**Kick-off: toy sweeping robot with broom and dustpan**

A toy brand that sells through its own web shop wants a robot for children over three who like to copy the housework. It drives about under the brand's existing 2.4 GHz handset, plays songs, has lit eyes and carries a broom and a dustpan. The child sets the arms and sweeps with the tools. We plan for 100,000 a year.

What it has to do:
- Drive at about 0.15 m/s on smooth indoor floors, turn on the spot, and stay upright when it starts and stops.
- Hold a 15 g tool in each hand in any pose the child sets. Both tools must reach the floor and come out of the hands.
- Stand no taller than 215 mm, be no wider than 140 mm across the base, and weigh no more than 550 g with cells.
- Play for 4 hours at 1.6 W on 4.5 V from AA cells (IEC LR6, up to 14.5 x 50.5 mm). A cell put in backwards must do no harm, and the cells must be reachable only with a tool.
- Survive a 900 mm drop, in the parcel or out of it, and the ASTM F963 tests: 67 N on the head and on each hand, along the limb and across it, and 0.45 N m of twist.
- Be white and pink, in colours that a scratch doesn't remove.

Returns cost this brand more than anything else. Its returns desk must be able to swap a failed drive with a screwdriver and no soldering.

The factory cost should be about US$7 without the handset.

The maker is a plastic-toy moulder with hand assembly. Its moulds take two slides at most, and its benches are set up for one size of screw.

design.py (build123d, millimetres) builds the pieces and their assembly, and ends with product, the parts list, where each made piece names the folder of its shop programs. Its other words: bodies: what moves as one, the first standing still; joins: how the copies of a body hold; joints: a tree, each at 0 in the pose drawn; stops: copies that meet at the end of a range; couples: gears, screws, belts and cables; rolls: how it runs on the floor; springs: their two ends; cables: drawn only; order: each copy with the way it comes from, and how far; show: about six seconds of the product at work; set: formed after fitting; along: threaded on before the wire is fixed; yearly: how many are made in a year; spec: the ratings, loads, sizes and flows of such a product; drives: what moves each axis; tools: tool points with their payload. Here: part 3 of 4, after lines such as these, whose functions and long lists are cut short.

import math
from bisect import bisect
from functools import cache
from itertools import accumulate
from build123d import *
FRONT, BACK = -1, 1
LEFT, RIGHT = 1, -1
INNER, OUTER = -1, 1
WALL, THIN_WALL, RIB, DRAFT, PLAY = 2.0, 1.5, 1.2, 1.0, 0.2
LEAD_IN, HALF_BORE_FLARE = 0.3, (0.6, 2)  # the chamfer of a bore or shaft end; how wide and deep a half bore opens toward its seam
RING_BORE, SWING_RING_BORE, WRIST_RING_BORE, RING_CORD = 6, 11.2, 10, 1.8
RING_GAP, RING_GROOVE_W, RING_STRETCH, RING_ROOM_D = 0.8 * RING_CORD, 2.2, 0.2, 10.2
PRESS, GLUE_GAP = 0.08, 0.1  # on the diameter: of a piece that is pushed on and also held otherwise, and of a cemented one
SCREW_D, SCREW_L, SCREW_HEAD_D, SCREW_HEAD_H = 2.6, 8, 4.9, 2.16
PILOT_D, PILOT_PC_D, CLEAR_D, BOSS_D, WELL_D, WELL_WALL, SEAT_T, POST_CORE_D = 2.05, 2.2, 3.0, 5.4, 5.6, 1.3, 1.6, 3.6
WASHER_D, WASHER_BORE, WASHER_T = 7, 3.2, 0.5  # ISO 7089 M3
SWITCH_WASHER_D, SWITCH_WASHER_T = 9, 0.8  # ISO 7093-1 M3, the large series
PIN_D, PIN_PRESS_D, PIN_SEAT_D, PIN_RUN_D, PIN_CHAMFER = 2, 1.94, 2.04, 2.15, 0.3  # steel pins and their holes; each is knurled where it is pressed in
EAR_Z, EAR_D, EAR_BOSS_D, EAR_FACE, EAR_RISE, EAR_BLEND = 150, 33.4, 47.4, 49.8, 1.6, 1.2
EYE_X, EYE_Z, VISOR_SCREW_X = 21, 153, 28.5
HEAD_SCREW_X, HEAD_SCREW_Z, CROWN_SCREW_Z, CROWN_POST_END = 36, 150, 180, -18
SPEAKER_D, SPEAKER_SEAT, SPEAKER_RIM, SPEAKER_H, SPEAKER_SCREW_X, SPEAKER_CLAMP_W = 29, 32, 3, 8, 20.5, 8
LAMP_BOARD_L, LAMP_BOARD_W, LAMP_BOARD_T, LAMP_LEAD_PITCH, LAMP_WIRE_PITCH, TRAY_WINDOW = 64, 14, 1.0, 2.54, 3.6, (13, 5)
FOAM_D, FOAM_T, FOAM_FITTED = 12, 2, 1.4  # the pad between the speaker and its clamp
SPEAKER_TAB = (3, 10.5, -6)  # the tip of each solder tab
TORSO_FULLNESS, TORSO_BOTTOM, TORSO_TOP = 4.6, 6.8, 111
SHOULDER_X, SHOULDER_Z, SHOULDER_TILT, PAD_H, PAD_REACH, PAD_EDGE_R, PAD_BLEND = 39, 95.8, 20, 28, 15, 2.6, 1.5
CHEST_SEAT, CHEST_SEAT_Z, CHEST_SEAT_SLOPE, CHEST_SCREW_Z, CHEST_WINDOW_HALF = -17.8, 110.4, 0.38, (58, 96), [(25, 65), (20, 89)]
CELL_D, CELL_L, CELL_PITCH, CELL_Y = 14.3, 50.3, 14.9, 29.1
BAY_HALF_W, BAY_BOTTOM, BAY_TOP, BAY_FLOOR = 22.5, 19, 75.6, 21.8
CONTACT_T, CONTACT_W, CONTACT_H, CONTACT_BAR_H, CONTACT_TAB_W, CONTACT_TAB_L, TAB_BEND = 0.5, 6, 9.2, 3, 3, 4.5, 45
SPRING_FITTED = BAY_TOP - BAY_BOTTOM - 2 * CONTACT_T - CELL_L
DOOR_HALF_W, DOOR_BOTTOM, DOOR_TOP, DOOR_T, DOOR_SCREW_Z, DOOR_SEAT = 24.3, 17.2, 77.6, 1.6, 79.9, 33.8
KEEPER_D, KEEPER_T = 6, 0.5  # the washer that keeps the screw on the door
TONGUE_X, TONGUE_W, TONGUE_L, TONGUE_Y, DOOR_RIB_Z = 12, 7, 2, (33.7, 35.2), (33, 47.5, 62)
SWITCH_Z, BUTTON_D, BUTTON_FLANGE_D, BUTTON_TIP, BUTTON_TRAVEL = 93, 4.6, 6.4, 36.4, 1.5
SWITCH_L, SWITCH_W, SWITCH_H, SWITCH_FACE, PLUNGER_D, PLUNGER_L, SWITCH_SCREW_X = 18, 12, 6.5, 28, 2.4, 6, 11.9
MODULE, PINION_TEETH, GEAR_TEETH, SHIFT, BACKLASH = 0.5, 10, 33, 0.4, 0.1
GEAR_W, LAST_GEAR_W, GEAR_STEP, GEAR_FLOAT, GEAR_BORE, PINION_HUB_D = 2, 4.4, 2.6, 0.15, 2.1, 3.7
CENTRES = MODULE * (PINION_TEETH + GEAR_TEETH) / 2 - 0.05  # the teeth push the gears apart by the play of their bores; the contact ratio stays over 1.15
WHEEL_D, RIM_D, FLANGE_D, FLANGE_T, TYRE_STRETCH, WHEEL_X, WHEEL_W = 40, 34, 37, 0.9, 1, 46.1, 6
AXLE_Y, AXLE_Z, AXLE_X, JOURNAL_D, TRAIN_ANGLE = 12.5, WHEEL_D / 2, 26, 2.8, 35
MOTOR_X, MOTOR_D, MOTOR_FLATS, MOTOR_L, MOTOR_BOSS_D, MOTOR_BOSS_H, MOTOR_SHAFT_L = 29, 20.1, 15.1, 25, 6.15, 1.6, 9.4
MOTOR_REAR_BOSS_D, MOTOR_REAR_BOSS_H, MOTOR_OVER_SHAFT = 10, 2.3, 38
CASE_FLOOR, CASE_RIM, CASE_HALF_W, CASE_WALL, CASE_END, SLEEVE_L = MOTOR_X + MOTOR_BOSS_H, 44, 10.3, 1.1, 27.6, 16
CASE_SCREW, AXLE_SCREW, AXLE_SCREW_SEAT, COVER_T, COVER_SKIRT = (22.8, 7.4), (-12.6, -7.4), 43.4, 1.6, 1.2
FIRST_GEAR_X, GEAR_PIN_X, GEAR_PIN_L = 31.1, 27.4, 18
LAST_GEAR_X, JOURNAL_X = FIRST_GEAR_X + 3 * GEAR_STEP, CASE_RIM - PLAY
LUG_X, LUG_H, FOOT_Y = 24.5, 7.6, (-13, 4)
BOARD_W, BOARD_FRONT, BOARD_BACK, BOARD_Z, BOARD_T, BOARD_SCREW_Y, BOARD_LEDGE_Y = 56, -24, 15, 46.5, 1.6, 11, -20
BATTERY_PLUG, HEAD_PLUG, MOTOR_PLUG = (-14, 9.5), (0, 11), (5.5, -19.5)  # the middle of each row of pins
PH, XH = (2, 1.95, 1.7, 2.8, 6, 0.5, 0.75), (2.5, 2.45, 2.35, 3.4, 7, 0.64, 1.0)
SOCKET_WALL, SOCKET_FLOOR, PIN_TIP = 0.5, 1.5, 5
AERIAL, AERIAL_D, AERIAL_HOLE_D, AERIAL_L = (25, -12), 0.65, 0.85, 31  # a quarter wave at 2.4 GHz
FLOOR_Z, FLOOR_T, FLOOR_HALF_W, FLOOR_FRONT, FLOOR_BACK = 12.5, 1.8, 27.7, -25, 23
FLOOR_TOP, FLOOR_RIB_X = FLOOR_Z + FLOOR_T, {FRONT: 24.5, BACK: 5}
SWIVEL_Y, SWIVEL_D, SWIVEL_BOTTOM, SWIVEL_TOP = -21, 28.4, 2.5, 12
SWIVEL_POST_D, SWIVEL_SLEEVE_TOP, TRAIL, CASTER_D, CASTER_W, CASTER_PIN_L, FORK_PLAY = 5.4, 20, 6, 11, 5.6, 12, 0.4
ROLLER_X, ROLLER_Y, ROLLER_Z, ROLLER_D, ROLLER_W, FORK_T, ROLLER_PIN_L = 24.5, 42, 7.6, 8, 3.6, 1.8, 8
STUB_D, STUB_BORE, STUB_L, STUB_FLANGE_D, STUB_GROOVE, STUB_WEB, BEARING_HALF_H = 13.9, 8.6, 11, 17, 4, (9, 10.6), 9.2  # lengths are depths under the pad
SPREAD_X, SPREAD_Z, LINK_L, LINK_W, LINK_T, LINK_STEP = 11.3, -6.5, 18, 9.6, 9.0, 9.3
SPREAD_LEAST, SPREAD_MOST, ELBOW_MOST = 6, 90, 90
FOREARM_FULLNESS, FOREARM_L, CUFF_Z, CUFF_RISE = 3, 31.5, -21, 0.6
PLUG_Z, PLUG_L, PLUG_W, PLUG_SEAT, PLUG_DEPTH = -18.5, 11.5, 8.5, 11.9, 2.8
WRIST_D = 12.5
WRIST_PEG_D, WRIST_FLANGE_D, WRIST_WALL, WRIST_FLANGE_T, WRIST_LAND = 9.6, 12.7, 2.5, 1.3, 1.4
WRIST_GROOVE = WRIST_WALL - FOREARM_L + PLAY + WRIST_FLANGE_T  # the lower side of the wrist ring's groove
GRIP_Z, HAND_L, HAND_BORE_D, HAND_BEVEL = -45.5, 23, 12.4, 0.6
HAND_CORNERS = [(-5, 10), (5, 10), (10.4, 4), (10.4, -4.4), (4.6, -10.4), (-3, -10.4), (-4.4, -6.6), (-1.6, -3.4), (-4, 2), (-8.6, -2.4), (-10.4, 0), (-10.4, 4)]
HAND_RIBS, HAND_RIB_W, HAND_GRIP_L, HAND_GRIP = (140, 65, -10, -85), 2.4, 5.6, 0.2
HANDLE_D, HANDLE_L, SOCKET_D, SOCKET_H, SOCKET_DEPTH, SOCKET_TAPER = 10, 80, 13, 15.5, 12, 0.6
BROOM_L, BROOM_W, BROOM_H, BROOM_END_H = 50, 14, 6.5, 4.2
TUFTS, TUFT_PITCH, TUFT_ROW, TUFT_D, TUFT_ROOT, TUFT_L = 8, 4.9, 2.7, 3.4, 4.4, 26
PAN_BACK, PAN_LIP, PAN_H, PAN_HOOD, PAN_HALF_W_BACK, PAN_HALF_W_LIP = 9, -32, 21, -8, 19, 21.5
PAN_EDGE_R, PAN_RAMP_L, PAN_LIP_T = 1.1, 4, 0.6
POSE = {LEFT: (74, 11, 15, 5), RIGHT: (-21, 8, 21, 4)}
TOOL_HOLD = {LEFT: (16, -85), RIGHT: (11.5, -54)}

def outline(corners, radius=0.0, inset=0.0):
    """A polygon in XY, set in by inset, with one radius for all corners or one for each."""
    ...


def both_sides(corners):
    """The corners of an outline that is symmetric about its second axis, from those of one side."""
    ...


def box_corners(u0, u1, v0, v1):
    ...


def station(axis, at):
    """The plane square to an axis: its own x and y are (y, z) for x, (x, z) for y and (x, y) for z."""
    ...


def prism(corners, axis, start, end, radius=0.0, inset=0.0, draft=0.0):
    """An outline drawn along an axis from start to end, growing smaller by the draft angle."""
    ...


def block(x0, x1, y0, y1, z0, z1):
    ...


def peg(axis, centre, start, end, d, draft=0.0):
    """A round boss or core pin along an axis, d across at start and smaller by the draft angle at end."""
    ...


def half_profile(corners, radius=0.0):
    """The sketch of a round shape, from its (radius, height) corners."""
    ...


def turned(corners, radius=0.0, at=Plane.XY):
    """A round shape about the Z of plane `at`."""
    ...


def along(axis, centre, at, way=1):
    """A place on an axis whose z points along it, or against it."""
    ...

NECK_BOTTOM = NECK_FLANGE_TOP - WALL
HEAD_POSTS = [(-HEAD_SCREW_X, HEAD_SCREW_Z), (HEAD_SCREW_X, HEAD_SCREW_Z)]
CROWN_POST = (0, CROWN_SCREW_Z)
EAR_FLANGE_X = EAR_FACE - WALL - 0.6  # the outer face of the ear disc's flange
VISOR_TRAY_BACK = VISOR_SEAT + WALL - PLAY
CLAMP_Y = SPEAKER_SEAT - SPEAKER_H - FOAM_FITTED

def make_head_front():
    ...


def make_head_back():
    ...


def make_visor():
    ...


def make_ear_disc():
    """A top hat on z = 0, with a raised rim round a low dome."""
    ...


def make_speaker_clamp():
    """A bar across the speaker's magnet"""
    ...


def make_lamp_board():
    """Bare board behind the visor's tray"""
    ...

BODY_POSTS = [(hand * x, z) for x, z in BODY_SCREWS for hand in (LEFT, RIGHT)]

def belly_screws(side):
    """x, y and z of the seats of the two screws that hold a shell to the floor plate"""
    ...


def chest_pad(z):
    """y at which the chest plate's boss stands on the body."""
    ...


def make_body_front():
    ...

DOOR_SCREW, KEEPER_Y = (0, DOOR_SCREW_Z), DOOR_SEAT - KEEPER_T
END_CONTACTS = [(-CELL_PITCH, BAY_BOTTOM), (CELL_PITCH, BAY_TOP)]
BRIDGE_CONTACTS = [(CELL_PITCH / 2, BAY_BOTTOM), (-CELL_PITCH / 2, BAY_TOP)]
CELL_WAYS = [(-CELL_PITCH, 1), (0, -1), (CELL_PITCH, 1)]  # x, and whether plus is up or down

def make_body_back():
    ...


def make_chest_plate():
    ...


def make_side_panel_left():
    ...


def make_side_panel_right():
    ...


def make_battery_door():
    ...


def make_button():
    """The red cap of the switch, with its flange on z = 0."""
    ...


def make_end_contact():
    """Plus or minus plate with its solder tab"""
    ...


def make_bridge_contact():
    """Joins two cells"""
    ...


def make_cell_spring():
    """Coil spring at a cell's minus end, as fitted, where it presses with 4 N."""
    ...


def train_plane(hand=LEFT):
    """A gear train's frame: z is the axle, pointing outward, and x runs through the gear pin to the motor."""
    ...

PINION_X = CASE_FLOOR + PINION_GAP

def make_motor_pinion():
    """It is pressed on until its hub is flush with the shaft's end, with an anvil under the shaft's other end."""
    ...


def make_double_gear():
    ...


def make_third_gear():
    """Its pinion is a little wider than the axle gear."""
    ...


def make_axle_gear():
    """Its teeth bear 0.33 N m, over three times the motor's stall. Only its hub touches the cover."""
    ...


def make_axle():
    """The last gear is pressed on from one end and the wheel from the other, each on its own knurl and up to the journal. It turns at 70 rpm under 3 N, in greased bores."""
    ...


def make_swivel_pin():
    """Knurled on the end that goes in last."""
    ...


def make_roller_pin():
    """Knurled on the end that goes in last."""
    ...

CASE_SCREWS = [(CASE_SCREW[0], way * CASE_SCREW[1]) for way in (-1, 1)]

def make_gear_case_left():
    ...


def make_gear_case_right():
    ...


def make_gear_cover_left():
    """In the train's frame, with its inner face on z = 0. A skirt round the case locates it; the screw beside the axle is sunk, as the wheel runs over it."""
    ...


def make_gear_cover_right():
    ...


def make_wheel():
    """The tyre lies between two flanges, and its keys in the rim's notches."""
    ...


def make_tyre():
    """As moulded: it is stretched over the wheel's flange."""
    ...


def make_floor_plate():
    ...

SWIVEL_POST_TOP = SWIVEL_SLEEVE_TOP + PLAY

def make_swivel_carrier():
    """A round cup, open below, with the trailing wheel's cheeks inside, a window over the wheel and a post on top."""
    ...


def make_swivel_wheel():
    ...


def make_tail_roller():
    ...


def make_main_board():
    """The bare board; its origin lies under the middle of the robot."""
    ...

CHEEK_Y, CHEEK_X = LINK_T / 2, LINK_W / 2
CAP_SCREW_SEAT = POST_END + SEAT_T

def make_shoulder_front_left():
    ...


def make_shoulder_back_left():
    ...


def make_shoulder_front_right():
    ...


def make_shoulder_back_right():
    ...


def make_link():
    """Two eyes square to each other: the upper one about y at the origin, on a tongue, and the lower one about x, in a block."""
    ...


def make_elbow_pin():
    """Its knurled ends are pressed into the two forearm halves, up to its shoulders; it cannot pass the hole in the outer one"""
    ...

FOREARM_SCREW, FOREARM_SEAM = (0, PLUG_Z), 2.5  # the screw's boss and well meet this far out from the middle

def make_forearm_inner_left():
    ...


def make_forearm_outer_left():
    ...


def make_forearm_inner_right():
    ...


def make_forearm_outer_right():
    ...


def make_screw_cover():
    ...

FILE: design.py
@cache
def make_hand():
    """A faceted clip about y, with the grip's middle at the origin and the wrist above it."""
    end = -FOREARM_L - GRIP_Z
    with BuildPart() as hand:
        for side in (FRONT, BACK):
            clip = prism(HAND_CORNERS, "y", 0, side * HAND_L / 2, 1, draft=DRAFT)
            add(clip.chamfer(HAND_BEVEL, None, clip.faces().sort_by(Axis((0, 0, 0), (0, side, 0)))[-1].edges()))
            add(peg("y", (0, 0), 0, side * HAND_L / 2, HAND_BORE_D, -DRAFT), mode=Mode.SUBTRACT)
        # Ribs in the bore; the handle spreads the clip on them, and slides or turns under about 20 N
        for side in (FRONT, BACK):
            rib = prism(box_corners(HANDLE_D / 2 - 0.5, HAND_BORE_D / 2 + 1, -HAND_RIB_W / 2, HAND_RIB_W / 2), "y", 0, side * (HAND_L / 2 - 0.5), draft=DRAFT)
            add([rib.rotate(Axis.Y, -angle) for angle in HAND_RIBS])
        r = (HANDLE_D - HAND_GRIP) / 2
        add(turned([(0, -HAND_L / 2), (r + PLAY, -HAND_L / 2), (r, -HAND_GRIP_L / 2), (r, HAND_GRIP_L / 2), (r + PLAY, HAND_L / 2), (0, HAND_L / 2)], at=Plane.XZ), mode=Mode.SUBTRACT)
        # Wrist
        r, land, groove = WRIST_PEG_D / 2, WRIST_FLANGE_D / 2, (WRIST_RING_BORE + RING_STRETCH) / 2
        low, high = WRIST_GROOVE - GRIP_Z, WRIST_GROOVE + RING_GROOVE_W - GRIP_Z
        flange, tip = low - WRIST_FLANGE_T, high + WRIST_LAND
        revolve(half_profile([(0, 9), (WRIST_D / 2, 9), (WRIST_D / 2, end - 0.2), (r, end - 0.1), (r, flange - 0.05), (land, flange + 0.05), (land, low - 0.1), (groove, low), (groove, high),
                              (land, high + 0.1), (land, tip - 0.5), (land - LEAD_IN, tip - 0.15), (0, tip)]), Axis.Z)
        for side in (FRONT, BACK):
            add(prism(box_corners(-1, 1, 10.3, high - 0.3), "y", side * 0.7, side * 8, 0.6, draft=-DRAFT), mode=Mode.SUBTRACT)
    return hand.part


# ---------------------------------------------------------------- tools
def handle_core():
    """The hollow of a handle"""
    return peg("z", (0, 0), 0, HANDLE_L - 3.6, HANDLE_D - 2.5, 0.55)


@cache
def make_handle():
    """A hollow stick with a round top; its foot has the socket's taper."""
    r = HANDLE_D / 2
    tip = r - (SOCKET_DEPTH - 0.6) * math.tan(math.radians(SOCKET_TAPER))
    with BuildPart() as handle:
        with BuildSketch(Plane.XZ):
            with BuildLine():
                Polyline((0, HANDLE_L), (0, 0), (tip - 0.2, 0), (tip, 0.6), (r, SOCKET_DEPTH), (r, HANDLE_L - r))
                RadiusArc((r, HANDLE_L - r), (0, HANDLE_L), -r)
            make_face()
        revolve(axis=Axis.Z)
        add(handle_core(), mode=Mode.SUBTRACT)
    return handle.part


def socket_bore(top, floor):
    """The seat in which a handle is cemented, and the hollow under it"""
    return [peg("z", (0, 0), top, top - SOCKET_DEPTH, HANDLE_D + GLUE_GAP, SOCKET_TAPER), peg("z", (0, 0), top - SOCKET_DEPTH, floor, HANDLE_D - 2, DRAFT)]


TUFT_PLACES = [((k - (TUFTS - 1) / 2) * TUFT_PITCH, row * TUFT_ROW) for k in range(TUFTS) for row in (-1, 1)]


@cache
def make_broom_head():
    with BuildPart() as head:
        with BuildSketch():
            RectangleRounded(BROOM_L, BROOM_W, 4)
        extrude(amount=BROOM_H + 1, taper=4)
        with BuildSketch(Plane.XZ):
            with BuildLine():
                Polyline((-BROOM_L / 2 - 1, BROOM_END_H), (-BROOM_L / 2 - 1, 0), (BROOM_L / 2 + 1, 0), (BROOM_L / 2 + 1, BROOM_END_H))
                ThreePointArc((BROOM_L / 2 + 1, BROOM_END_H), (0, BROOM_H + 0.5), (-BROOM_L / 2 - 1, BROOM_END_H))
            make_face()
        extrude(amount=BROOM_W, both=True, mode=Mode.INTERSECT)
        fillet(head.faces().sort_by(Axis.Z)[-1].edges(), 2.5)
        add(peg("z", (0, 0), BROOM_H - 1, BROOM_H + SOCKET_H, SOCKET_D + 0.4, 0.6))
        add(socket_bore(BROOM_H + SOCKET_H, BROOM_H - 0.5), mode=Mode.SUBTRACT)
        add([peg("z", at, 0, TUFT_ROOT, TUFT_D - PRESS, SOCKET_TAPER) for at in TUFT_PLACES], mode=Mode.SUBTRACT)
    return head.part


def pan_room():
    """The inside of the dustpan, which opens and flares toward its lip; the floor ends in a ramp."""
    def section(y, ramp=0.0):
        share = (PAN_BACK - y) / (PAN_BACK - PAN_LIP)
        w, floor = PAN_HALF_W_BACK + share * (PAN_HALF_W_LIP - PAN_HALF_W_BACK + 1) - WALL - 1.4, WALL + 0.4 - share - ramp
        return station("y", y) * outline(both_sides([(w + 0.6, floor), (w - 1.2, PAN_H - WALL - 0.3 + 0.8 * share)]), 1.5)
    return Solid.make_loft([section(PAN_BACK - WALL - 0.8), section(PAN_LIP + PAN_RAMP_L), section(PAN_LIP - 1, WALL - 0.4 - PAN_LIP_T)], ruled=True)


@cache
def make_dustpan():
    """Its floor lies on z = 0 and its mouth looks along -y; the socket stands on the hood."""
    with BuildPart() as pan:
        add(prism(both_sides([(PAN_HALF_W_LIP, PAN_LIP), (PAN_HALF_W_BACK, PAN_BACK)]), "z", 0, PAN_H, [1.5, 4, 4, 1.5], draft=4))
        with BuildSketch(Plane.YZ):
            with BuildLine():
                Polyline((PAN_LIP - 1, 0), (PAN_BACK + 1, 0), (PAN_BACK + 1, PAN_H), (PAN_HOOD, PAN_H))
                TangentArc((PAN_HOOD, PAN_H), (PAN_LIP - 1, 2), tangent=(-1, -0.1))
                Line((PAN_LIP - 1, 2), (PAN_LIP - 1, 0))
            make_face()
        extrude(amount=30, both=True, mode=Mode.INTERSECT)
        fillet([edge for edge in pan.edges() if edge.bounding_box().min.Z > 1], PAN_EDGE_R)
        add(pan_room(), mode=Mode.SUBTRACT)
        mouth = [(PAN_HALF_W_LIP - WALL - 1.1, PAN_LIP), (PAN_HALF_W_BACK - WALL - 0.6, PAN_HOOD - 0.5)]
        add(prism(both_sides(mouth), "z", PAN_H / 2, PAN_H + 1, draft=-DRAFT), mode=Mode.SUBTRACT)
        r = SOCKET_D / 2 + 0.2
        add(turned([(0, PAN_H - 1.2), (r + 0.7, PAN_H - 1.2), (r + 0.7, PAN_H), (r, PAN_H + 0.8), (r - 0.17, PAN_H + SOCKET_H), (0, PAN_H + SOCKET_H)], [0, 0, 0, 2, 0.5, 0]))
        add(socket_bore(PAN_H + SOCKET_H, PAN_H), mode=Mode.SUBTRACT)
    return pan.part


# ---------------------------------------------------------------- bought parts
@cache
def make_screw():
    r, head = SCREW_D / 2, SCREW_HEAD_D / 2
    with BuildPart() as screw:
        revolve(half_profile([(0, -SCREW_L), (0.25, -SCREW_L), (r, 2.08 - SCREW_L), (r, 0), (head, 0), (head, 1.2), (1.65, SCREW_HEAD_H), (0, SCREW_HEAD_H)]), Axis.Z)
        with Locations((0, 0, SCREW_HEAD_H)), PolarLocations(0, 2, angular_range=180):
            Box(2.6, 0.6, 2, mode=Mode.SUBTRACT)
    return screw.part


@cache
def make_washer():
    with BuildPart() as washer:
        revolve(half_profile(box_corners(WASHER_BORE / 2, WASHER_D / 2, 0, WASHER_T)), Axis.Z)
    return washer.part


@cache
def make_switch_washer():
    """It reaches over one end of the switch, and takes the push on the button."""
    with BuildPart() as washer:
        revolve(half_profile(box_corners(WASHER_BORE / 2, SWITCH_WASHER_D / 2, 0, SWITCH_WASHER_T)), Axis.Z)
    return washer.part


@cache
def make_keeper():
    """A nylon washer, with its bore as the screw's thread has opened it."""
    with BuildPart() as keeper:
        revolve(half_profile(box_corners(SCREW_D / 2, KEEPER_D / 2, 0, KEEPER_T)), Axis.Z)
    return keeper.part


@cache
def make_foam_pad():
    with BuildPart() as pad:
        add(peg("z", (0, 0), 0, FOAM_T, FOAM_D))
    return pad.part


@cache
def make_ring(bore):
    with BuildPart() as ring:
        Torus((bore + RING_CORD) / 2, RING_CORD / 2)
    return ring.part


@cache
def make_gear_pin():
    """ISO 2338, pressed into the gear case to the floor of its hole."""
    with BuildPart() as pin:
        add(peg("z", (0, 0), 0, GEAR_PIN_L, PIN_D))
        chamfer(pin.edges().filter_by(GeomType.CIRCLE), 0.2)
    return pin.part


@cache
def make_cell():
    with BuildPart() as cell:
        revolve(half_profile([(0, 0), (CELL_D / 2, 0), (CELL_D / 2, CELL_L - 1.2), (2.55, CELL_L - 1.2), (2.55, CELL_L), (0, CELL_L)], [0, 0.5, 0.5, 0, 0, 0]), Axis.Z)
    return cell.part


MOTOR_TAB = (MOTOR_FLATS / 2 + 2.5, 3.5, 1.5 - MOTOR_L)  # the tip of each solder tab, on either side


@cache
def make_motor():
    """The 130 motor's can, with its front face on z = 0 and its solder tabs on a flat."""
    with BuildPart() as motor:
        with BuildSketch():
            Circle(MOTOR_D / 2)
            Rectangle(MOTOR_FLATS, MOTOR_D, mode=Mode.INTERSECT)
        extrude(amount=-MOTOR_L)
        add([peg("z", (0, 0), 0, MOTOR_BOSS_H, MOTOR_BOSS_D), peg("z", (0, 0), -MOTOR_L, -MOTOR_L - MOTOR_REAR_BOSS_H, MOTOR_REAR_BOSS_D)])
        x, y, z = MOTOR_TAB
        add([block(MOTOR_FLATS / 2 - 1, x, way * y - 1, way * y + 1, z - 0.2, z + 0.2) for way in (-1, 1)])
        add(peg("z", (0, 0), MOTOR_BOSS_H, -MOTOR_OVER_SHAFT, PIN_D + 0.04), mode=Mode.SUBTRACT)
    return motor.part


@cache
def make_motor_shaft():
    with BuildPart() as shaft:
        add(peg("z", (0, 0), MOTOR_SHAFT_L - MOTOR_OVER_SHAFT, MOTOR_SHAFT_L, PIN_D))
    return shaft.part


@cache
def make_capacitor():
    """A ceramic disc in the motor's frame, with its legs on the solder tabs."""
    x, y, z = MOTOR_TAB
    with BuildPart() as capacitor:
        add(turned([(0, -1), (2.2, -1), (2.2, 1), (0, 1)], [0, 0.8, 0.8, 0], Plane((x - 0.7, 0, z + 5), z_dir=(1, 0, 0))))
        add([prism([(way * y - 0.25, z + 0.2), (way * y + 0.25, z + 0.2), (way + 0.25, z + 4.4), (way - 0.25, z + 4.4)], "x", x - 0.95, x - 0.45) for way in (-1, 1)])
    return capacitor.part


@cache
def make_lamp():
    with BuildPart() as lamp:
        revolve(half_profile([(0, 0), (2.9, 0), (2.9, 1), (2.5, 1), (2.5, 8.6), (0, 8.6)], [0, 0, 0, 0, 2.4, 0]), Axis.Z)
        add([peg("z", (0, way * LAMP_LEAD_PITCH / 2), 0, -3, 0.6) for way in (-1, 1)])
    return lamp.part


@cache
def make_speaker():
    """Its rim's face lies on z = 0, its magnet below."""
    r = SPEAKER_D / 2
    with BuildPart() as speaker:
        revolve(half_profile([(0, -SPEAKER_H), (7, -SPEAKER_H), (7, -5), (r - 2, -SPEAKER_RIM), (r, -SPEAKER_RIM), (r, 0), (r - 1.5, 0), (r - 2, -0.6), (5, -2.4), (0, -1.2)]), Axis.Z)
        x, y, z = SPEAKER_TAB
        add([block(way * x - 1, way * x + 1, y - 0.2, y + 0.2, z, -SPEAKER_RIM) for way in (-1, 1)])
    return speaker.part


def connector_plan(series, ways):
    pitch, end, behind, before, *_ = series
    half = pitch * (ways - 1) / 2 + end
    return box_corners(-half, half, -before, behind)


@cache
def make_socket(series, ways):
    """A JST header standing on z = 0, with a keyway in its front wall."""
    pitch, _, _, before, height, pin, _ = series
    with BuildPart() as socket:
        add(prism(connector_plan(series, ways), "z", 0, height))
        add([prism(connector_plan(series, ways), "z", SOCKET_FLOOR, height, inset=SOCKET_WALL), block(-0.7, 0.7, -before, 0, SOCKET_FLOOR, height)], mode=Mode.SUBTRACT)
        with GridLocations(pitch, 0, ways, 1):
            add(peg("z", (0, 0), -BOARD_T - 1, PIN_TIP, pin))
    return socket.part


@cache
def make_plug(series, ways):
    """The keyed housing on the leads, as it sits in its socket."""
    pitch, _, _, before, height, pin, _ = series
    with BuildPart() as plug:
        add([prism(connector_plan(series, ways), "z", SOCKET_FLOOR, height, inset=SOCKET_WALL - 0.01), prism(connector_plan(series, ways), "z", height, height + 2)])
        add(block(-0.6, 0.6, -before, 0, SOCKET_FLOOR + 0.5, height))
        with GridLocations(pitch, 0, ways, 1):
            add([peg("z", (0, 0), 0, PIN_TIP, pin), peg("z", (0, 0), PIN_TIP - 1, height + 2, 1.5)], mode=Mode.SUBTRACT)
    return plug.part


@cache
def make_aerial():
    with BuildPart() as aerial:
        add(peg("z", (0, 0), -0.8, BOARD_T + AERIAL_L, AERIAL_D))
    return aerial.part


@cache
def make_switch():
    """A latching push switch as torches have, with its face on z = 0 and two lugs behind."""
    with BuildPart() as switch:
        add(block(-SWITCH_L / 2, SWITCH_L / 2, -SWITCH_W / 2, SWITCH_W / 2, 0, -SWITCH_H))
        add([block(-1, 1, way * 2.5 - 0.2, way * 2.5 + 0.2, -SWITCH_H, -SWITCH_H - 3) for way in (-1, 1)])
        add(peg("z", (0, 0), 0, -3 - BUTTON_TRAVEL, PLUNGER_D + 0.1), mode=Mode.SUBTRACT)
    return switch.part


@cache
def make_plunger():
    with BuildPart() as plunger:
        add(peg("z", (0, 0), -3, PLUNGER_L, PLUNGER_D))
    return plunger.part


@cache
def make_tuft():
    with BuildPart() as tuft:
        add([peg("z", (0, 0), -0.6, 0, TUFT_D), peg("z", (0, 0), 0, TUFT_ROOT, TUFT_D, SOCKET_TAPER)])
        for z, across, along_head in ((-0.6, TUFT_D, TUFT_D), (-TUFT_L / 2, 2 * TUFT_ROW - 0.5, TUFT_PITCH - 0.3), (-TUFT_L, 2 * TUFT_ROW - 0.2, TUFT_PITCH - 0.15)):
            with BuildSketch(Plane.XY.offset(z)):
                RectangleRounded(along_head - 0.02, across - 0.02, TUFT_D / 2 - 0.1)
        loft(ruled=True)
    return tuft.part


# ---------------------------------------------------------------- places
def arm_places(hand):
    swing, spread, elbow, wrist = POSE[hand]
    tip, turn = TOOL_HOLD[hand]
    shoulder = Pos(hand * SHOULDER_X, 0, SHOULDER_Z) * Rot(0, -hand * SHOULDER_TILT, 0) * Rot(-swing, 0, 0)
    link = shoulder * Pos(hand * SPREAD_X, 0, SPREAD_Z) * Rot(0, -hand * spread, 0)
    forearm = link * Pos(0, 0, -LINK_L) * Rot(-elbow, 0, 0)
    grip = forearm * Pos(0, 0, GRIP_Z) * Rot(0, 0, hand * wrist + (180 if hand == RIGHT else 0))
    handle = grip * Rot(90, 0, 0) * Rot(0, 0, turn) * Pos(0, 0, tip - HANDLE_L)
    return dict(shoulder=shoulder, link=link, forearm=forearm, hand=grip, handle=handle)


HANDS = (LEFT, RIGHT)
ARM = {hand: arm_places(hand) for hand in HANDS}
TRAIN = {hand: train_plane(hand).location for hand in HANDS}
COVER_SCREW_SEATS = [*((*at, CASE_RIM + COVER_T) for at in CASE_SCREWS), (*AXLE_SCREW, AXLE_SCREW_SEAT)]
MOTOR = {hand: TRAIN[hand] * Pos(2 * CENTRES, 0, MOTOR_X) for hand in HANDS}
PAN = ARM[LEFT]["handle"] * Pos(0, 0, SOCKET_DEPTH - SOCKET_H - PAN_H)
BROOM = ARM[RIGHT]["handle"] * Pos(0, 0, SOCKET_DEPTH - SOCKET_H - BROOM_H)
SWIVEL = Pos(0, SWIVEL_Y, 0)
SWITCH = along("y", (0, SWITCH_Z), SWITCH_FACE)
LAMP_BOARD = along("y", (0, EYE_Z), VISOR_TRAY_BACK + LAMP_BOARD_T, -1)
BOARD_TOP = BOARD_Z + BOARD_T
BATTERY_SOCKET, HEAD_SOCKET = Pos(*BATTERY_PLUG, BOARD_TOP) * Rot(0, 0, 180), Pos(*HEAD_PLUG, BOARD_TOP)
MOTOR_SOCKET = {hand: Pos(hand * MOTOR_PLUG[0], MOTOR_PLUG[1], BOARD_TOP) for hand in HANDS}
CELL_LOW, CELL_HIGH = BAY_BOTTOM + CONTACT_T, BAY_TOP - CONTACT_T


def contact_place(x, z):
    return Pos(x, BAY_FLOOR, z) * Rot(0, 180 * (z == BAY_TOP), 0)


def point(place, x=0, y=0, z=0):
    return [round(v, 3) for v in (place * Pos(x, y, z)).position]


def way(place, x=0, y=0, z=0):
    return [round(v, 5) for v in (place * Pos(x, y, z)).position - place.position]


if __name__ == "__main__":
    screw = make_screw()
    assembly = Compound(children=[
        Pos() * make_body_front(),  # Body front-1
        Pos() * make_body_back(),  # Body back-1
        Pos() * make_chest_plate(),  # Chest plate-1
        Pos() * make_side_panel_left(),  # Side panel left-1
        Pos() * make_side_panel_right(),  # Side panel right-1
        Pos() * make_battery_door(),  # Battery door-1
        *[along("y", at, SEAT_T) * screw for at in BODY_POSTS],  # Body screw
        *[Pos(*at) * Rot(180, 0, 0) * screw for side in (FRONT, BACK) for at in belly_screws(side)],  # Belly screw
        *[along("y", (0, z), chest_pad(z) + SEAT_T) * screw for z in CHEST_SCREW_Z],  # Chest screw
        along("y", DOOR_SCREW, KEEPER_Y) * make_keeper(),  # Door washer-1
        along("y", DOOR_SCREW, DOOR_SEAT + SEAT_T) * screw,  # Door screw-1
        *[contact_place(*at) * make_end_contact() for at in END_CONTACTS],  # End contact
        *[contact_place(*at) * make_bridge_contact() for at in BRIDGE_CONTACTS],  # Bridge contact
        *[along("z", (x, CELL_Y), CELL_LOW if up > 0 else CELL_HIGH, up) * make_cell_spring() for x, up in CELL_WAYS],  # Cell spring
        *[along("z", (x, CELL_Y), (CELL_LOW if up > 0 else CELL_HIGH) + up * SPRING_FITTED, up) * make_cell() for x, up in CELL_WAYS],  # Cell
        SWITCH * make_switch(),  # Power switch-1
        SWITCH * make_plunger(),  # Switch plunger-1
        SWITCH * Pos(0, 0, BUTTON_TRAVEL + 1.3) * make_button(),  # Button-1
        *[SWITCH * Pos(hand * SWITCH_SCREW_X, 0, -SWITCH_H - SWITCH_WASHER_T) * make_switch_washer() for hand in HANDS],  # Switch washer
        *[along("y", (hand * SWITCH_SCREW_X, SWITCH_Z), SWITCH_FACE - SWITCH_H - SWITCH_WASHER_T, -1) * screw for hand in HANDS],  # Switch screw
        Pos() * make_head_front(),  # Head front-1
        Pos() * make_head_back(),  # Head back-1
        Pos() * make_visor(),  # Visor-1

        *[along("x", (0, EAR_Z), hand * EAR_FLANGE_X, hand) * make_ear_disc() for hand in HANDS],  # Ear disc
        LAMP_BOARD * make_lamp_board(),  # Lamp board-1
        LAMP_BOARD * Pos(EYE_X, 0, LAMP_BOARD_T) * make_lamp(),  # Red lamp-1
        LAMP_BOARD * Pos(-EYE_X, 0, LAMP_BOARD_T) * make_lamp(),  # Blue lamp-1
        *[along("y", (hand * VISOR_SCREW_X, EYE_Z), VISOR_TRAY_BACK + LAMP_BOARD_T) * screw for hand in HANDS],  # Visor screw
        along("y", (0, EAR_Z), SPEAKER_SEAT) * make_speaker(),  # Speaker-1
        along("y", (0, EAR_Z), CLAMP_Y) * make_foam_pad(),  # Speaker pad-1
        along("y", (0, EAR_Z), CLAMP_Y, -1) * make_speaker_clamp(),  # Speaker clamp-1
        *[along("y", (hand * SPEAKER_SCREW_X, EAR_Z), CLAMP_Y - WALL, -1) * screw for hand in HANDS],  # Speaker screw
        *[along("y", at, y + SEAT_T) * screw for at, y in zip((*HEAD_POSTS, CROWN_POST), (0, 0, CROWN_POST_END))],  # Head screw
        Pos() * make_floor_plate(),  # Floor plate-1
        Pos() * make_gear_case_left(),  # Gear case left-1
        Pos() * make_gear_case_right(),  # Gear case right-1
        TRAIN[LEFT] * Pos(0, 0, CASE_RIM) * make_gear_cover_left(),  # Gear cover left-1
        TRAIN[RIGHT] * Pos(0, 0, CASE_RIM) * make_gear_cover_right(),  # Gear cover right-1
        *[TRAIN[hand] * Pos(s, hand * t, x) * screw for hand in HANDS for s, t, x in COVER_SCREW_SEATS],  # Cover screw
        *[MOTOR[hand] * make_motor() for hand in HANDS],  # Motor
        *[MOTOR[hand] * make_motor_shaft() for hand in HANDS],  # Motor shaft
        *[MOTOR[hand] * make_capacitor() for hand in HANDS],  # Motor capacitor
        *[TRAIN[hand] * Pos(2 * CENTRES, 0, PINION_X) * make_motor_pinion() for hand in HANDS],  # Motor pinion
        *[TRAIN[hand] * Pos(CENTRES, 0, GEAR_PIN_X) * make_gear_pin() for hand in HANDS],  # Gear pin
        *[TRAIN[hand] * Pos(s, 0, FIRST_GEAR_X + k * GEAR_STEP) * make_double_gear() for hand in HANDS for k, s in enumerate((CENTRES, 0))],  # Double gear
        *[TRAIN[hand] * Pos(CENTRES, 0, FIRST_GEAR_X + 2 * GEAR_STEP) * Rot(0, 0, 180) * make_third_gear() for hand in HANDS],  # Third gear
        *[TRAIN[hand] * Pos(0, 0, LAST_GEAR_X) * make_axle_gear() for hand in HANDS],  # Axle gear
        *[TRAIN[hand] * Pos(0, 0, AXLE_X) * make_axle() for hand in HANDS],  # Axle
        *[TRAIN[hand] * Pos(0, 0, WHEEL_X) * make_wheel() for hand in HANDS],  # Wheel
        *[TRAIN[hand] * Pos(0, 0, WHEEL_X + FLANGE_T) * make_tyre() for hand in HANDS],  # Tyre
        *[along("z", (hand * LUG_X, y), FLOOR_Z, -1) * screw for hand in HANDS for y in FOOT_Y],  # Floor screw
        Pos(0, 0, BOARD_Z) * make_main_board(),  # Main board-1
        Pos(*AERIAL, BOARD_Z) * make_aerial(),  # Aerial-1
        BATTERY_SOCKET * make_socket(XH, 2),  # Battery socket-1
        BATTERY_SOCKET * make_plug(XH, 2),  # Battery plug-1
        HEAD_SOCKET * make_socket(PH, 5),  # Head socket-1
        HEAD_SOCKET * make_plug(PH, 5),  # Head plug-1
        *[MOTOR_SOCKET[hand] * make_socket(PH, 2) for hand in HANDS],  # Motor socket
        *[MOTOR_SOCKET[hand] * make_plug(PH, 2) for hand in HANDS],  # Motor plug
        *[along("z", (hand * LUG_X, BOARD_SCREW_Y), BOARD_TOP) * screw for hand in HANDS],  # Board screw
        SWIVEL * make_swivel_carrier(),  # Swivel carrier-1
        SWIVEL * along("x", (TRAIL, CASTER_D / 2), 0) * make_swivel_wheel(),  # Swivel wheel-1
        SWIVEL * along("x", (TRAIL, CASTER_D / 2), -CASTER_PIN_L / 2) * make_swivel_pin(),  # Swivel pin-1
        SWIVEL * Pos(0, 0, SWIVEL_POST_TOP) * make_washer(),  # Swivel washer-1
        SWIVEL * Pos(0, 0, SWIVEL_POST_TOP + WASHER_T) * screw,  # Swivel screw-1
        *[along("x", (ROLLER_Y, ROLLER_Z), hand * ROLLER_X) * make_tail_roller() for hand in HANDS],  # Tail roller
        *[along("x", (ROLLER_Y, ROLLER_Z), hand * (ROLLER_X - ROLLER_PIN_L / 2), hand) * make_roller_pin() for hand in HANDS],  # Roller pin
        ARM[LEFT]["shoulder"] * make_shoulder_front_left(),  # Shoulder front left-1
        ARM[LEFT]["shoulder"] * make_shoulder_back_left(),  # Shoulder back left-1
        ARM[RIGHT]["shoulder"] * make_shoulder_front_right(),  # Shoulder front right-1
        ARM[RIGHT]["shoulder"] * make_shoulder_back_right(),  # Shoulder back right-1
        *[ARM[hand]["shoulder"] * along("y", (hand * SPREAD_X, SPREAD_Z), CAP_SCREW_SEAT) * screw for hand in HANDS],  # Shoulder screw
        *[ARM[hand]["link"] * make_link() for hand in HANDS],  # Link
        *[ARM[hand]["forearm"] * along("x", (0, 0), 0, hand) * make_elbow_pin() for hand in HANDS],  # Elbow pin
        ARM[LEFT]["forearm"] * make_forearm_inner_left(),  # Forearm inner left-1
        ARM[LEFT]["forearm"] * make_forearm_outer_left(),  # Forearm outer left-1
        ARM[RIGHT]["forearm"] * make_forearm_inner_right(),  # Forearm inner right-1
        ARM[RIGHT]["forearm"] * make_forearm_outer_right(),  # Forearm outer right-1
        *[ARM[hand]["forearm"] * along("x", FOREARM_SCREW, hand * (FOREARM_SEAM + SEAT_T), hand) * screw for hand in HANDS],  # Forearm screw
        *[ARM[hand]["forearm"] * along("x", FOREARM_SCREW, hand * PLUG_SEAT, hand) * make_screw_cover() for hand in HANDS],  # Screw cover
        *[ARM[hand]["hand"] * make_hand() for hand in HANDS],  # Hand
        *[ARM[hand]["shoulder"] * along("x", (0, 0), -hand * (STUB_GROOVE + RING_GROOVE_W / 2)) * make_ring(SWING_RING_BORE) for hand in HANDS],  # Swing ring
        *[ARM[hand]["link"] * along("y", (0, 0), CHEEK_Y + RING_GAP / 2) * make_ring(RING_BORE) for hand in HANDS],  # Spread ring
        *[ARM[hand]["forearm"] * along("x", (0, 0), hand * half * (CHEEK_X + RING_GAP / 2)) * make_ring(RING_BORE) for hand in HANDS for half in (OUTER, INNER)],  # Elbow ring
        *[ARM[hand]["forearm"] * Pos(0, 0, WRIST_GROOVE + RING_GROOVE_W / 2) * make_ring(WRIST_RING_BORE) for hand in HANDS],  # Wrist ring
        *[ARM[hand]["handle"] * make_handle() for hand in HANDS],  # Handle
        PAN * make_dustpan(),  # Dustpan-1
        BROOM * make_broom_head(),  # Broom head-1
        *[BROOM * Pos(*at) * make_tuft() for at in TUFT_PLACES],  # Bristle tuft
    ])


# ---------------------------------------------------------------- the product
WHITE, PINK, GREY, BLACK, IVORY = "#f4f1f3 plastic", "#ff3f94 plastic", "#4b4f58 plastic", "#141416 plastic", "#efeadb plastic"
NAME = {LEFT: "left", RIGHT: "right"}
NUMBER = {LEFT: 1, RIGHT: 2}
MOTOR_NAME = "130 brushed DC motor 4.5 V, 9600 rpm, 0.5 A stalled, knurled shaft"
SWITCH_NAME = "latching torch push switch 18 x 12, 1.5 A"
STAGE = -GEAR_TEETH / PINION_TEETH
PULL = 67  # newtons, the toy standard's tension test

MADE = {
    "Body front": ("ABS", WHITE), "Body back": ("ABS", WHITE), "Battery door": ("ABS", WHITE), "Floor plate": ("PP", WHITE),
    "Head front": ("ABS", WHITE), "Head back": ("ABS", WHITE), "Speaker clamp": ("ABS", WHITE), "Visor": ("PC", BLACK),
    "Chest plate": ("ABS", PINK), "Side panel left": ("ABS", PINK), "Side panel right": ("ABS", PINK), "Ear disc": ("ABS", PINK), "Button": ("PP", "#e8301c plastic"),
    **{f"{piece} {side}": ("ABS", WHITE) for piece in ("Shoulder front", "Shoulder back", "Forearm inner", "Forearm outer") for side in NAME.values()},
    "Link": ("acetal (POM)", GREY), "Hand": ("PP", GREY), "Screw cover": ("ABS", BLACK),
    "Handle": ("ABS", PINK), "Dustpan": ("ABS", PINK), "Broom head": ("ABS", PINK),
    "Gear case left": ("PP", BLACK), "Gear case right": ("PP", BLACK), "Gear cover left": ("PP", BLACK), "Gear cover right": ("PP", BLACK),
    "Motor pinion": ("acetal (POM)", IVORY), "Double gear": ("acetal (POM)", IVORY), "Third gear": ("acetal (POM)", IVORY), "Axle gear": ("acetal (POM)", IVORY),
    **{piece: ("cold-heading steel C10C", "nickel steel") for piece in ("Axle", "Swivel pin", "Roller pin", "Elbow pin")},
    "Wheel": ("acetal (POM)", WHITE), "Tyre": ("TPE", "#8c8c90 plastic"),
    "Swivel carrier": ("acetal (POM)", WHITE), "Swivel wheel": ("acetal (POM)", WHITE), "Tail roller": ("acetal (POM)", WHITE),
    "End contact": ("steel DC01", "nickel steel"), "Bridge contact": ("steel DC01", "nickel steel"), "Cell spring": ("spring steel", "nickel steel"),
    "Main board": ("FR4", "green"), "Lamp board": ("FR4", "green"),
}
BOUGHT = {
    **{f"{use} screw": {"bought": "TAPPING 2.6x8"} for use in ("Body", "Belly", "Chest", "Door", "Switch", "Visor", "Speaker", "Head", "Cover", "Floor", "Board", "Swivel", "Shoulder", "Forearm")},
    "Switch washer": {"bought": f"ISO 7093-1 large washer {WASHER_BORE} x {SWITCH_WASHER_D} x {SWITCH_WASHER_T}", "material": "steel", "finish": "zinc steel", "grams": 0.35},
    "Swivel washer": {"bought": "ISO7089 M3"},
    "Gear pin": {"bought": f"ISO2338 {PIN_D}x{GEAR_PIN_L}"},
    **{f"{axis} ring": {"bought": f"ORING {bore}x{RING_CORD}", "material": "rubber EPDM"} for axis, bore in (("Swing", SWING_RING_BORE), ("Spread", RING_BORE), ("Elbow", RING_BORE), ("Wrist", WRIST_RING_BORE))},
    "Door washer": {"bought": f"nylon retaining washer 2.2 x {KEEPER_D} x {KEEPER_T}", "material": "PA6", "finish": IVORY, "grams": 0.02},
    "Speaker pad": {"bought": f"self-adhesive foam pad {FOAM_D} x {FOAM_T}", "material": "foam", "finish": "black rubber", "grams": 0.02},
    "Cell": {"bought": "CELL AA", "grams": 23},
    "Motor": {"bought": MOTOR_NAME, "material": "steel", "finish": "zinc steel", "grams": 16},
    "Motor shaft": {"bought": MOTOR_NAME, "material": "steel", "finish": "steel", "grams": 0.9},
    "Motor capacitor": {"bought": "ceramic disc capacitor 100 nF 50 V", "material": "ceramic", "finish": "#c8702c plastic", "grams": 0.2},
    "Power switch": {"bought": SWITCH_NAME, "material": "PA6", "finish": BLACK, "grams": 1},
    "Switch plunger": {"bought": SWITCH_NAME, "material": "acetal (POM)", "finish": WHITE, "grams": 0.1},
    "Speaker": {"bought": "film cone speaker 29 mm, 8 ohm 0.5 W", "material": "steel", "finish": "zinc steel", "grams": 6},
    **{f"{use} {part}": {"bought": f"JST {kind} connector {part}", "material": "PA6", "finish": IVORY, "grams": 0.25}
       for use, kind in (("Battery", "XH 2-pin 3 A"), ("Head", "PH 5-pin 2 A"), ("Motor", "PH 2-pin 2 A")) for part in ("socket", "plug")},
    "Aerial": {"bought": f"2.4 GHz wire aerial {AERIAL_D} x {AERIAL_L}", "material": "copper", "finish": "nickel steel", "grams": 0.1},
    "Red lamp": {"bought": "LED 5 mm red 20 mA", "material": "epoxy", "finish": "#ff2020 plastic", "grams": 0.3},
    "Blue lamp": {"bought": "LED 5 mm blue 20 mA", "material": "epoxy", "finish": "#2040ff plastic", "grams": 0.3},
    "Bristle tuft": {"bought": "nylon filament tuft 3.4 x 30", "material": "PA6", "finish": "white plastic", "grams": 0.15},
}


def copies(piece, *numbers):
    return [f"{piece}-{n}" for n in numbers]


def put(names, come_from=None, travel=30, **more):
    step = {"put": [names] if isinstance(names, str) else names}
    return step | ({"from": list(come_from), "travel": travel} if come_from else {}) | more


TUFT_COPIES = copies("Bristle tuft", *range(1, len(TUFT_PLACES) + 1))
TOOL = {LEFT: ["Dustpan-1"], RIGHT: ["Broom head-1", *TUFT_COPIES]}
SOCKETS = ["Battery socket-1", "Head socket-1", *copies("Motor socket", 1, 2)]
UP, DOWN, AFT, FORE = (0, 0, 1), (0, 0, -1), (0, 1, 0), (0, -1, 0)
bodies, joints, joins, couples, stops, drives, arm_steps, gearbox_steps = {"frame": ["Body front-1"]}, [], [], [], [], [], [], []

for hand in HANDS:
    side, n, out, arm = NAME[hand], NUMBER[hand], (hand, 0, 0), ARM[hand]
    inward = (-hand, 0, 0)

    # Wheel drive: motor, pinion, three double gears, axle gear
    gears = [*copies("Double gear", 2 * n - 1, 2 * n), f"Third gear-{n}"]
    train = [(f"{side} rotor", 2 * CENTRES, [f"Motor pinion-{n}", f"Motor shaft-{n}"]), (f"{side} first gear", CENTRES, gears[:1]), (f"{side} second gear", 0, gears[1:2]),
             (f"{side} third gear", CENTRES, gears[2:]), (f"{side} wheel", 0, [f"Axle gear-{n}", f"Axle-{n}", f"Wheel-{n}", f"Tyre-{n}"])]
    for name, s, members in train:
        bodies[name] = members
        joints.append({"name": name, "type": "hinge", "on": "frame", "moves": name, "at": point(TRAIN[hand], s, 0, FIRST_GEAR_X + GEAR_STEP), "axis": [1, 0, 0]})
    couples += [{"follows": fast[0], "drive": slow[0], "ratio": STAGE, "between": [fast[2][0], slow[2][0]]} for fast, slow in zip(train, train[1:])][::-1]
    # 1.2 mN m stalled and 9600 rpm free at the motor, 1:119, nine tenths through each stage; the tyre slips at about 0.03 N m
    drives.append({"joint": f"{side} wheel", "by": [f"Motor-{n}", f"Motor shaft-{n}"], "rated": 0.03, "peak": 0.09, "speed": 420})
    joins += [[f"Motor pinion-{n}", f"Motor shaft-{n}", "press"], [f"Axle gear-{n}", f"Axle-{n}", "press"], [f"Wheel-{n}", f"Axle-{n}", "press"], [f"Tyre-{n}", f"Wheel-{n}", "press"],
              [f"Motor capacitor-{n}", f"Motor-{n}", "solder"], [f"Gear pin-{n}", f"Gear case {side}-1", "press"], [f"Roller pin-{n}", "Floor plate-1", "press"]]
    gearbox_steps += [{"group": f"{side} gearbox", "steps": [
        put(f"Gear case {side}-1"),
        {"group": f"{side} motor", "steps": [put([f"Motor-{n}", f"Motor shaft-{n}"]), put(f"Motor capacitor-{n}", way(MOTOR[hand], 1), 10)]},
        put(f"@{side} motor", inward, 40), put(f"Motor pinion-{n}", out, 20), put(f"Gear pin-{n}", out, 25), *(put(gear, out, 20) for gear in gears),
        {"group": f"{side} axle", "steps": [put(f"Axle-{n}"), put(f"Axle gear-{n}", inward, 20)]},
        put(f"@{side} axle", out, 25), put(f"Gear cover {side}-1", out, 15), put(copies("Cover screw", 3 * n - 2, 3 * n - 1, 3 * n), out, 12),
        {"group": f"{side} wheel", "steps": [put(f"Wheel-{n}"), put(f"Tyre-{n}", out, 10)]},
        put(f"@{side} wheel", out, 12)]},
        put(f"@{side} gearbox", UP, 45), put(copies("Floor screw", 2 * n - 1, 2 * n), DOWN, 20),
        put(f"Tail roller-{n}", DOWN, 15), put(f"Roller pin-{n}", out, 12)]
    bodies[f"{side} tail roller"] = [f"Tail roller-{n}"]
    joints.append({"name": f"{side} tail roller", "type": "hinge", "on": "frame", "moves": f"{side} tail roller", "at": [hand * ROLLER_X, ROLLER_Y, ROLLER_Z], "axis": [1, 0, 0]})

    # Arm: four friction joints and the clip of the tool, all set by hand
    swing, spread, elbow, _ = POSE[hand]
    cap_front, cap_back, inner, outer = (f"{piece} {side}-1" for piece in ("Shoulder front", "Shoulder back", "Forearm inner", "Forearm outer"))
    outer_ring, inner_ring = copies("Elbow ring", 2 * n - 1, 2 * n)
    bodies |= {f"{side} shoulder": [cap_front, cap_back, f"Shoulder screw-{n}", f"Swing ring-{n}", f"Spread ring-{n}"], f"{side} upper arm": [f"Link-{n}"],
               f"{side} forearm": [inner, outer, f"Forearm screw-{n}", f"Screw cover-{n}", f"Elbow pin-{n}", outer_ring, inner_ring], f"{side} hand": [f"Hand-{n}", f"Wrist ring-{n}"],
               f"{side} tool": [f"Handle-{n}", *TOOL[hand]]}
    tip = TOOL_HOLD[hand][0]
    pushed_home = HAND_L / 2 + SOCKET_DEPTH + tip - HANDLE_L
    spread_out = {f"{side} spread": 85 - spread}
    stretched = spread_out | {f"{side} elbow": -elbow}
    joints += [
        {"name": f"{side} swing", "type": "hinge", "on": "frame", "moves": f"{side} shoulder", "at": point(arm["shoulder"]), "axis": way(arm["shoulder"], -1),
         "after": stretched, "holds_by": [f"Swing ring-{n}", "Body front-1"]},
        {"name": f"{side} spread", "type": "hinge", "on": f"{side} shoulder", "moves": f"{side} upper arm", "at": point(arm["link"]), "axis": way(arm["link"], 0, -hand),
         "range": [SPREAD_LEAST - spread, SPREAD_MOST - spread], "after": {f"{side} swing": 20}, "holds_by": [f"Spread ring-{n}", f"Link-{n}"]},
        {"name": f"{side} elbow", "type": "hinge", "on": f"{side} upper arm", "moves": f"{side} forearm", "at": point(arm["forearm"]), "axis": way(arm["forearm"], -1),
         "range": [-elbow, ELBOW_MOST - elbow], "after": spread_out | ({f"{side} wrist": 180} if hand == RIGHT else {f"{side} swing": -swing}), "holds_by": [outer_ring, f"Link-{n}"]},
        {"name": f"{side} wrist", "type": "hinge", "on": f"{side} forearm", "moves": f"{side} hand", "at": point(arm["forearm"], 0, 0, -FOREARM_L), "axis": way(arm["forearm"], 0, 0, hand),
         "after": stretched, "holds_by": [f"Wrist ring-{n}", outer]},
        {"name": f"{side} grip", "type": "turn-slide", "on": f"{side} hand", "moves": f"{side} tool", "at": point(arm["hand"]), "axis": way(arm["handle"], 0, 0, -1),
         "range": {"slide": [pushed_home, tip + HAND_L / 2 + 1], "turn": [-180, 180]}, "after": stretched, "comes_out": True, "holds_by": [f"Handle-{n}", f"Hand-{n}"]}]
    stops += [{"joint": f"{side} spread", "at": at - spread, "between": [f"Link-{n}", cap_front]} for at in (SPREAD_LEAST, SPREAD_MOST)]
    stops += [{"joint": f"{side} elbow", "at": at - elbow, "between": [f"Link-{n}", outer]} for at in (0, ELBOW_MOST)]
    stops.append({"joint": f"{side} grip.slide", "at": pushed_home, "between": [TOOL[hand][0], f"Hand-{n}"]})
    joins += [[f"Elbow pin-{n}", outer, "press"], [f"Elbow pin-{n}", inner, "press"], [f"Screw cover-{n}", outer, "glue"], [f"Handle-{n}", TOOL[hand][0], "glue"]]
    outside, inside, behind = way(arm["forearm"], hand), way(arm["forearm"], -hand), way(arm["shoulder"], 0, 1)
    arm_steps += [{"group": f"{side} arm", "steps": [
        put(outer), put(outer_ring, inside, 10), put(f"Elbow pin-{n}", inside, 20), put(f"Link-{n}", inside, 20),
        {"group": f"{side} hand", "steps": [put(f"Hand-{n}"), put(f"Wrist ring-{n}", way(arm["forearm"], 0, 0, 1), 8)]}, put(f"@{side} hand", inside, 25),
        {"group": f"{side} inner half", "steps": [put(inner), put(inner_ring, outside, 10)]}, put(f"@{side} inner half", inside, 20),
        put(f"Forearm screw-{n}", outside, 20), put(f"Screw cover-{n}", outside, 10),
        put(cap_front, way(arm["shoulder"], 0, -1), 15), put(f"Spread ring-{n}", behind, 8), put(cap_back, behind, 15), put(f"Shoulder screw-{n}", behind, 20),
        put(f"Swing ring-{n}", way(arm["shoulder"], -hand), 10)]},
        put(f"@{side} arm", path=[[0, -12, 0], [hand * 60, 0, 0]])]

bodies |= {"swivel": ["Swivel carrier-1", "Swivel pin-1", "Swivel washer-1", "Swivel screw-1"], "swivel wheel": ["Swivel wheel-1"], "button": ["Button-1", "Switch plunger-1"]}
joints += [{"name": "swivel", "type": "hinge", "on": "frame", "moves": "swivel", "at": [0, SWIVEL_Y, FLOOR_TOP], "axis": [0, 0, 1]},
           {"name": "swivel wheel", "type": "hinge", "on": "swivel", "moves": "swivel wheel", "at": [0, SWIVEL_Y + TRAIL, CASTER_D / 2], "axis": [1, 0, 0]},
           {"name": "button", "type": "slide", "on": "frame", "moves": "button", "at": point(SWITCH), "axis": [0, -1, 0], "range": [0, BUTTON_TRAVEL], "holds_by": ["Switch plunger-1", "Power switch-1"]}]
joins += [["Swivel pin-1", "Swivel carrier-1", "press"], ["Button-1", "Switch plunger-1", "press"], ["Speaker pad-1", "Speaker clamp-1", "glue"],
          ["Red lamp-1", "Lamp board-1", "solder"], ["Blue lamp-1", "Lamp board-1", "solder"], ["Aerial-1", "Main board-1", "solder"],
          *([plate, "Body back-1", "stake"] for plate in copies("End contact", 1, 2) + copies("Bridge contact", 1, 2)),
          ["Cell spring-1", "End contact-1", "solder"], ["Cell spring-2", "Bridge contact-2", "solder"], ["Cell spring-3", "Bridge contact-1", "solder"],
          *([socket, "Main board-1", "solder"] for socket in SOCKETS), *([socket.replace("socket", "plug"), socket, "press"] for socket in SOCKETS),
          *([tuft, "Broom head-1", "press"] for tuft in TUFT_COPIES)]

# All that has a lead is built into the back half, which lies open, and the running gear is screwed to it; the front half closes it and carries no wire
order = [
    put("Body back-1"),
    {"group": "minus contact", "steps": [put("End contact-1"), put("Cell spring-1", UP, 8)]},
    {"group": "upper bridge", "steps": [put("Bridge contact-2"), put("Cell spring-2", DOWN, 8)]},
    {"group": "lower bridge", "steps": [put("Bridge contact-1"), put("Cell spring-3", UP, 8)]},
    *(put(name, AFT) for name in ("@minus contact", "@upper bridge", "@lower bridge", "End contact-2")),
    {"group": "switch", "steps": [put(["Power switch-1", "Switch plunger-1"]), put("Button-1", AFT, 8)]},
    put("@switch", FORE, 45), put("Switch washer-1", FORE), put("Switch screw-1", FORE, 35), put("Switch washer-2", FORE), put("Switch screw-2", FORE, 35),
    {"group": "running gear", "steps": [
        put("Floor plate-1"),
        {"group": "swivel", "steps": [put("Swivel carrier-1"), put("Swivel wheel-1", DOWN, 12), put("Swivel pin-1", (1, 0, 0), 25)]},
        put("@swivel", DOWN, 15), put("Swivel washer-1", UP, 10), put("Swivel screw-1", UP, 15),
        *gearbox_steps, {"group": "main board", "steps": [put("Main board-1"), put([*SOCKETS, "Aerial-1"], UP, 5)]},
        put("@main board", UP, 10), put(copies("Board screw", 1, 2), UP, 12), put(copies("Motor plug", 1, 2), UP, 10)]},
    put("@running gear", FORE, 60), put(copies("Belly screw", 3, 4), DOWN, 15), put("Battery plug-1", path=[[0, 0, 8], [0, -30, 0]]),
    put(["Side panel left-1", "Side panel right-1"], FORE, 60),
    {"group": "head", "steps": [
        put("Head front-1"), put("Visor-1", FORE, 20),
        {"group": "lamps", "steps": [put("Lamp board-1"), put(["Red lamp-1", "Blue lamp-1"], FORE, 10)]},
        put("@lamps", AFT, 45), put(copies("Visor screw", 1, 2), AFT, 45), put(copies("Ear disc", 1, 2), AFT),
        {"group": "head back", "steps": [put("Head back-1"), put("Speaker-1", FORE, 50),
                                         {"group": "clamp", "steps": [put("Speaker clamp-1"), put("Speaker pad-1", AFT, 5)]}, put("@clamp", FORE, 45), put(copies("Speaker screw", 1, 2), FORE, 45)]},
        put("@head back", AFT, 25), put(copies("Head screw", 1, 2, 3), AFT, 60)]},
    put("@head", FORE), put("Head plug-1", path=[[0, 0, 8], [0, -30, 0]]), *arm_steps,
    {"group": "body front", "steps": [put("Body front-1"), put("Chest plate-1", FORE), put(copies("Chest screw", 1, 2), AFT, 50)]},
    put("@body front", FORE, 60), put(copies("Body screw", 1, 2, 3, 4), AFT, 50), put(copies("Belly screw", 1, 2), DOWN, 15),
    put(copies("Cell", 1, 2, 3), AFT), put("Door washer-1", AFT, 10),
    put("Battery door-1", (0, 0.4, 1), 8, turn={"at": [0, TONGUE_Y[1] + 1, DOOR_BOTTOM], "axis": [-1, 0, 0], "angle": 20}), put("Door screw-1", AFT, 15),
    put("Handle-1", way(PAN, 0, 0, 1), HANDLE_L + 5), put("Dustpan-1", way(PAN, 0, 0, -1), 15),
    {"group": "broom", "steps": [put("Broom head-1"), *(put(tuft, way(BROOM, 0, 0, -1), 35) for tuft in TUFT_COPIES), put("Handle-2", way(BROOM, 0, 0, 1), 15)]},
    put("@broom", way(BROOM, 0, 0, -1), 35),
]


def wire(d, colour, *stations):
    """A PVC-covered lead through points of the frame, each with its direction."""
    return {"d": d, "finish": f"{colour} plastic", "through": [["frame", list(at), list(heading)] for at, heading in stations]}


def into_socket(x, y, come_from):
    """The end of a lead: over the top of its plug, and down on to the pin."""
    return [((x, y + 5 * come_from, BOARD_TOP + 15), (0, -come_from, 0)), ((x, y, BOARD_TOP + 10), DOWN), ((x, y, BOARD_TOP + PIN_TIP), DOWN)]


def from_head_plug(pin):
    """The start of a lead from one of the head plug's five pins, up through the neck."""
    x, y = HEAD_PLUG[0] + (pin - 3) * PH[0], HEAD_PLUG[1]
    return [((x, y, BOARD_TOP + PIN_TIP), UP), ((x, y, BOARD_TOP + 10), UP), ((x, -8, SWITCH_Z - 10), UP), ((0.7 * x, 0, NECK_BOTTOM - 3), UP), ((0.7 * x, 0, TORSO_TOP + 6), UP)]


TAB_Y, TAB_RISE, LUG_Y = BAY_FLOOR - 3.3, 1.3, SWITCH_FACE - SWITCH_H - 3
PLUS_X, MINUS_X = BATTERY_PLUG[0] + XH[0] / 2, BATTERY_PLUG[0] - XH[0] / 2
# The two leads to the battery plug each have a loop of slack, so that the plug can be held outside the open back half
leads = [
    wire(1.2, "red", ((CELL_PITCH, TAB_Y, CELL_HIGH - TAB_RISE), (0, -1, -0.3)), ((9, 10, SWITCH_Z - 13), (-0.6, 0, 1)), ((0, LUG_Y, SWITCH_Z - 2.5), (-0.2, 1, 0.2))),
    wire(1.2, "red", ((0, LUG_Y, SWITCH_Z + 2.5), FORE), ((-8, 4, SWITCH_Z + 4), (-0.4, -1, 0)), ((-11, -11, SWITCH_Z - 7), DOWN), ((PLUS_X, -1, BAY_TOP - 3), AFT),
         ((PLUS_X, BATTERY_PLUG[1], BOARD_Z + 13), DOWN), ((PLUS_X, BATTERY_PLUG[1], BOARD_TOP + PIN_TIP), DOWN)),
    wire(1.2, "black", ((-CELL_PITCH, TAB_Y, CELL_LOW + TAB_RISE), UP), ((MINUS_X, BOARD_BACK + 2.8, BOARD_Z), UP), ((-18, BOARD_BACK + 1, BAY_TOP), UP), ((-18, 7, BAY_TOP + 9), FORE),
         ((-18, -1, BAY_TOP), DOWN), ((MINUS_X, BATTERY_PLUG[1], BOARD_Z + 13), DOWN), ((MINUS_X, BATTERY_PLUG[1], BOARD_TOP + PIN_TIP), DOWN)),
]
for hand in HANDS:
    for pole, colour in ((1, "blue"), (-1, "white")):
        x, tab = hand * (MOTOR_PLUG[0] + pole * PH[0] / 2), point(MOTOR[hand], MOTOR_TAB[0], -hand * pole * MOTOR_TAB[1], MOTOR_TAB[2])
        leads.append(wire(1.2, colour, (tab, way(MOTOR[hand], 1, 0, 0) if pole < 0 else (0, -1, 0.1)), ((x, MOTOR_PLUG[1] - 10, BOARD_Z + 3), UP), ((x, MOTOR_PLUG[1] - 10, BOARD_Z + 11), UP), *into_socket(x, MOTOR_PLUG[1], -1)))
for pin, colour in ((1, "blue"), (2, "black"), (3, "red")):
    pad = (pin - 2) * LAMP_WIRE_PITCH
    leads.append(wire(1, colour, *from_head_plug(pin), (point(LAMP_BOARD, pad, -8, -16), (0, -0.5, 1)), (point(LAMP_BOARD, pad), FORE)))
for pin, side in ((4, -1), (5, 1)):
    x, y, z = SPEAKER_TAB
    leads.append(wire(1, "yellow", *from_head_plug(pin), ((side * x, SPEAKER_SEAT + z, EAR_Z - y), AFT)))

product = {
    "name": "Toy sweeping robot with broom and dustpan",
    "yearly": 100000,
    "pieces": {name: {"folder": name.lower().replace(" ", "_"), "material": material, "finish": finish} | ({"set": True} if name.endswith("contact") else {})
               for name, (material, finish) in MADE.items()} | BOUGHT,
    "bodies": bodies, "joints": joints, "joins": joins, "couples": couples, "stops": stops, "drives": drives, "order": order,
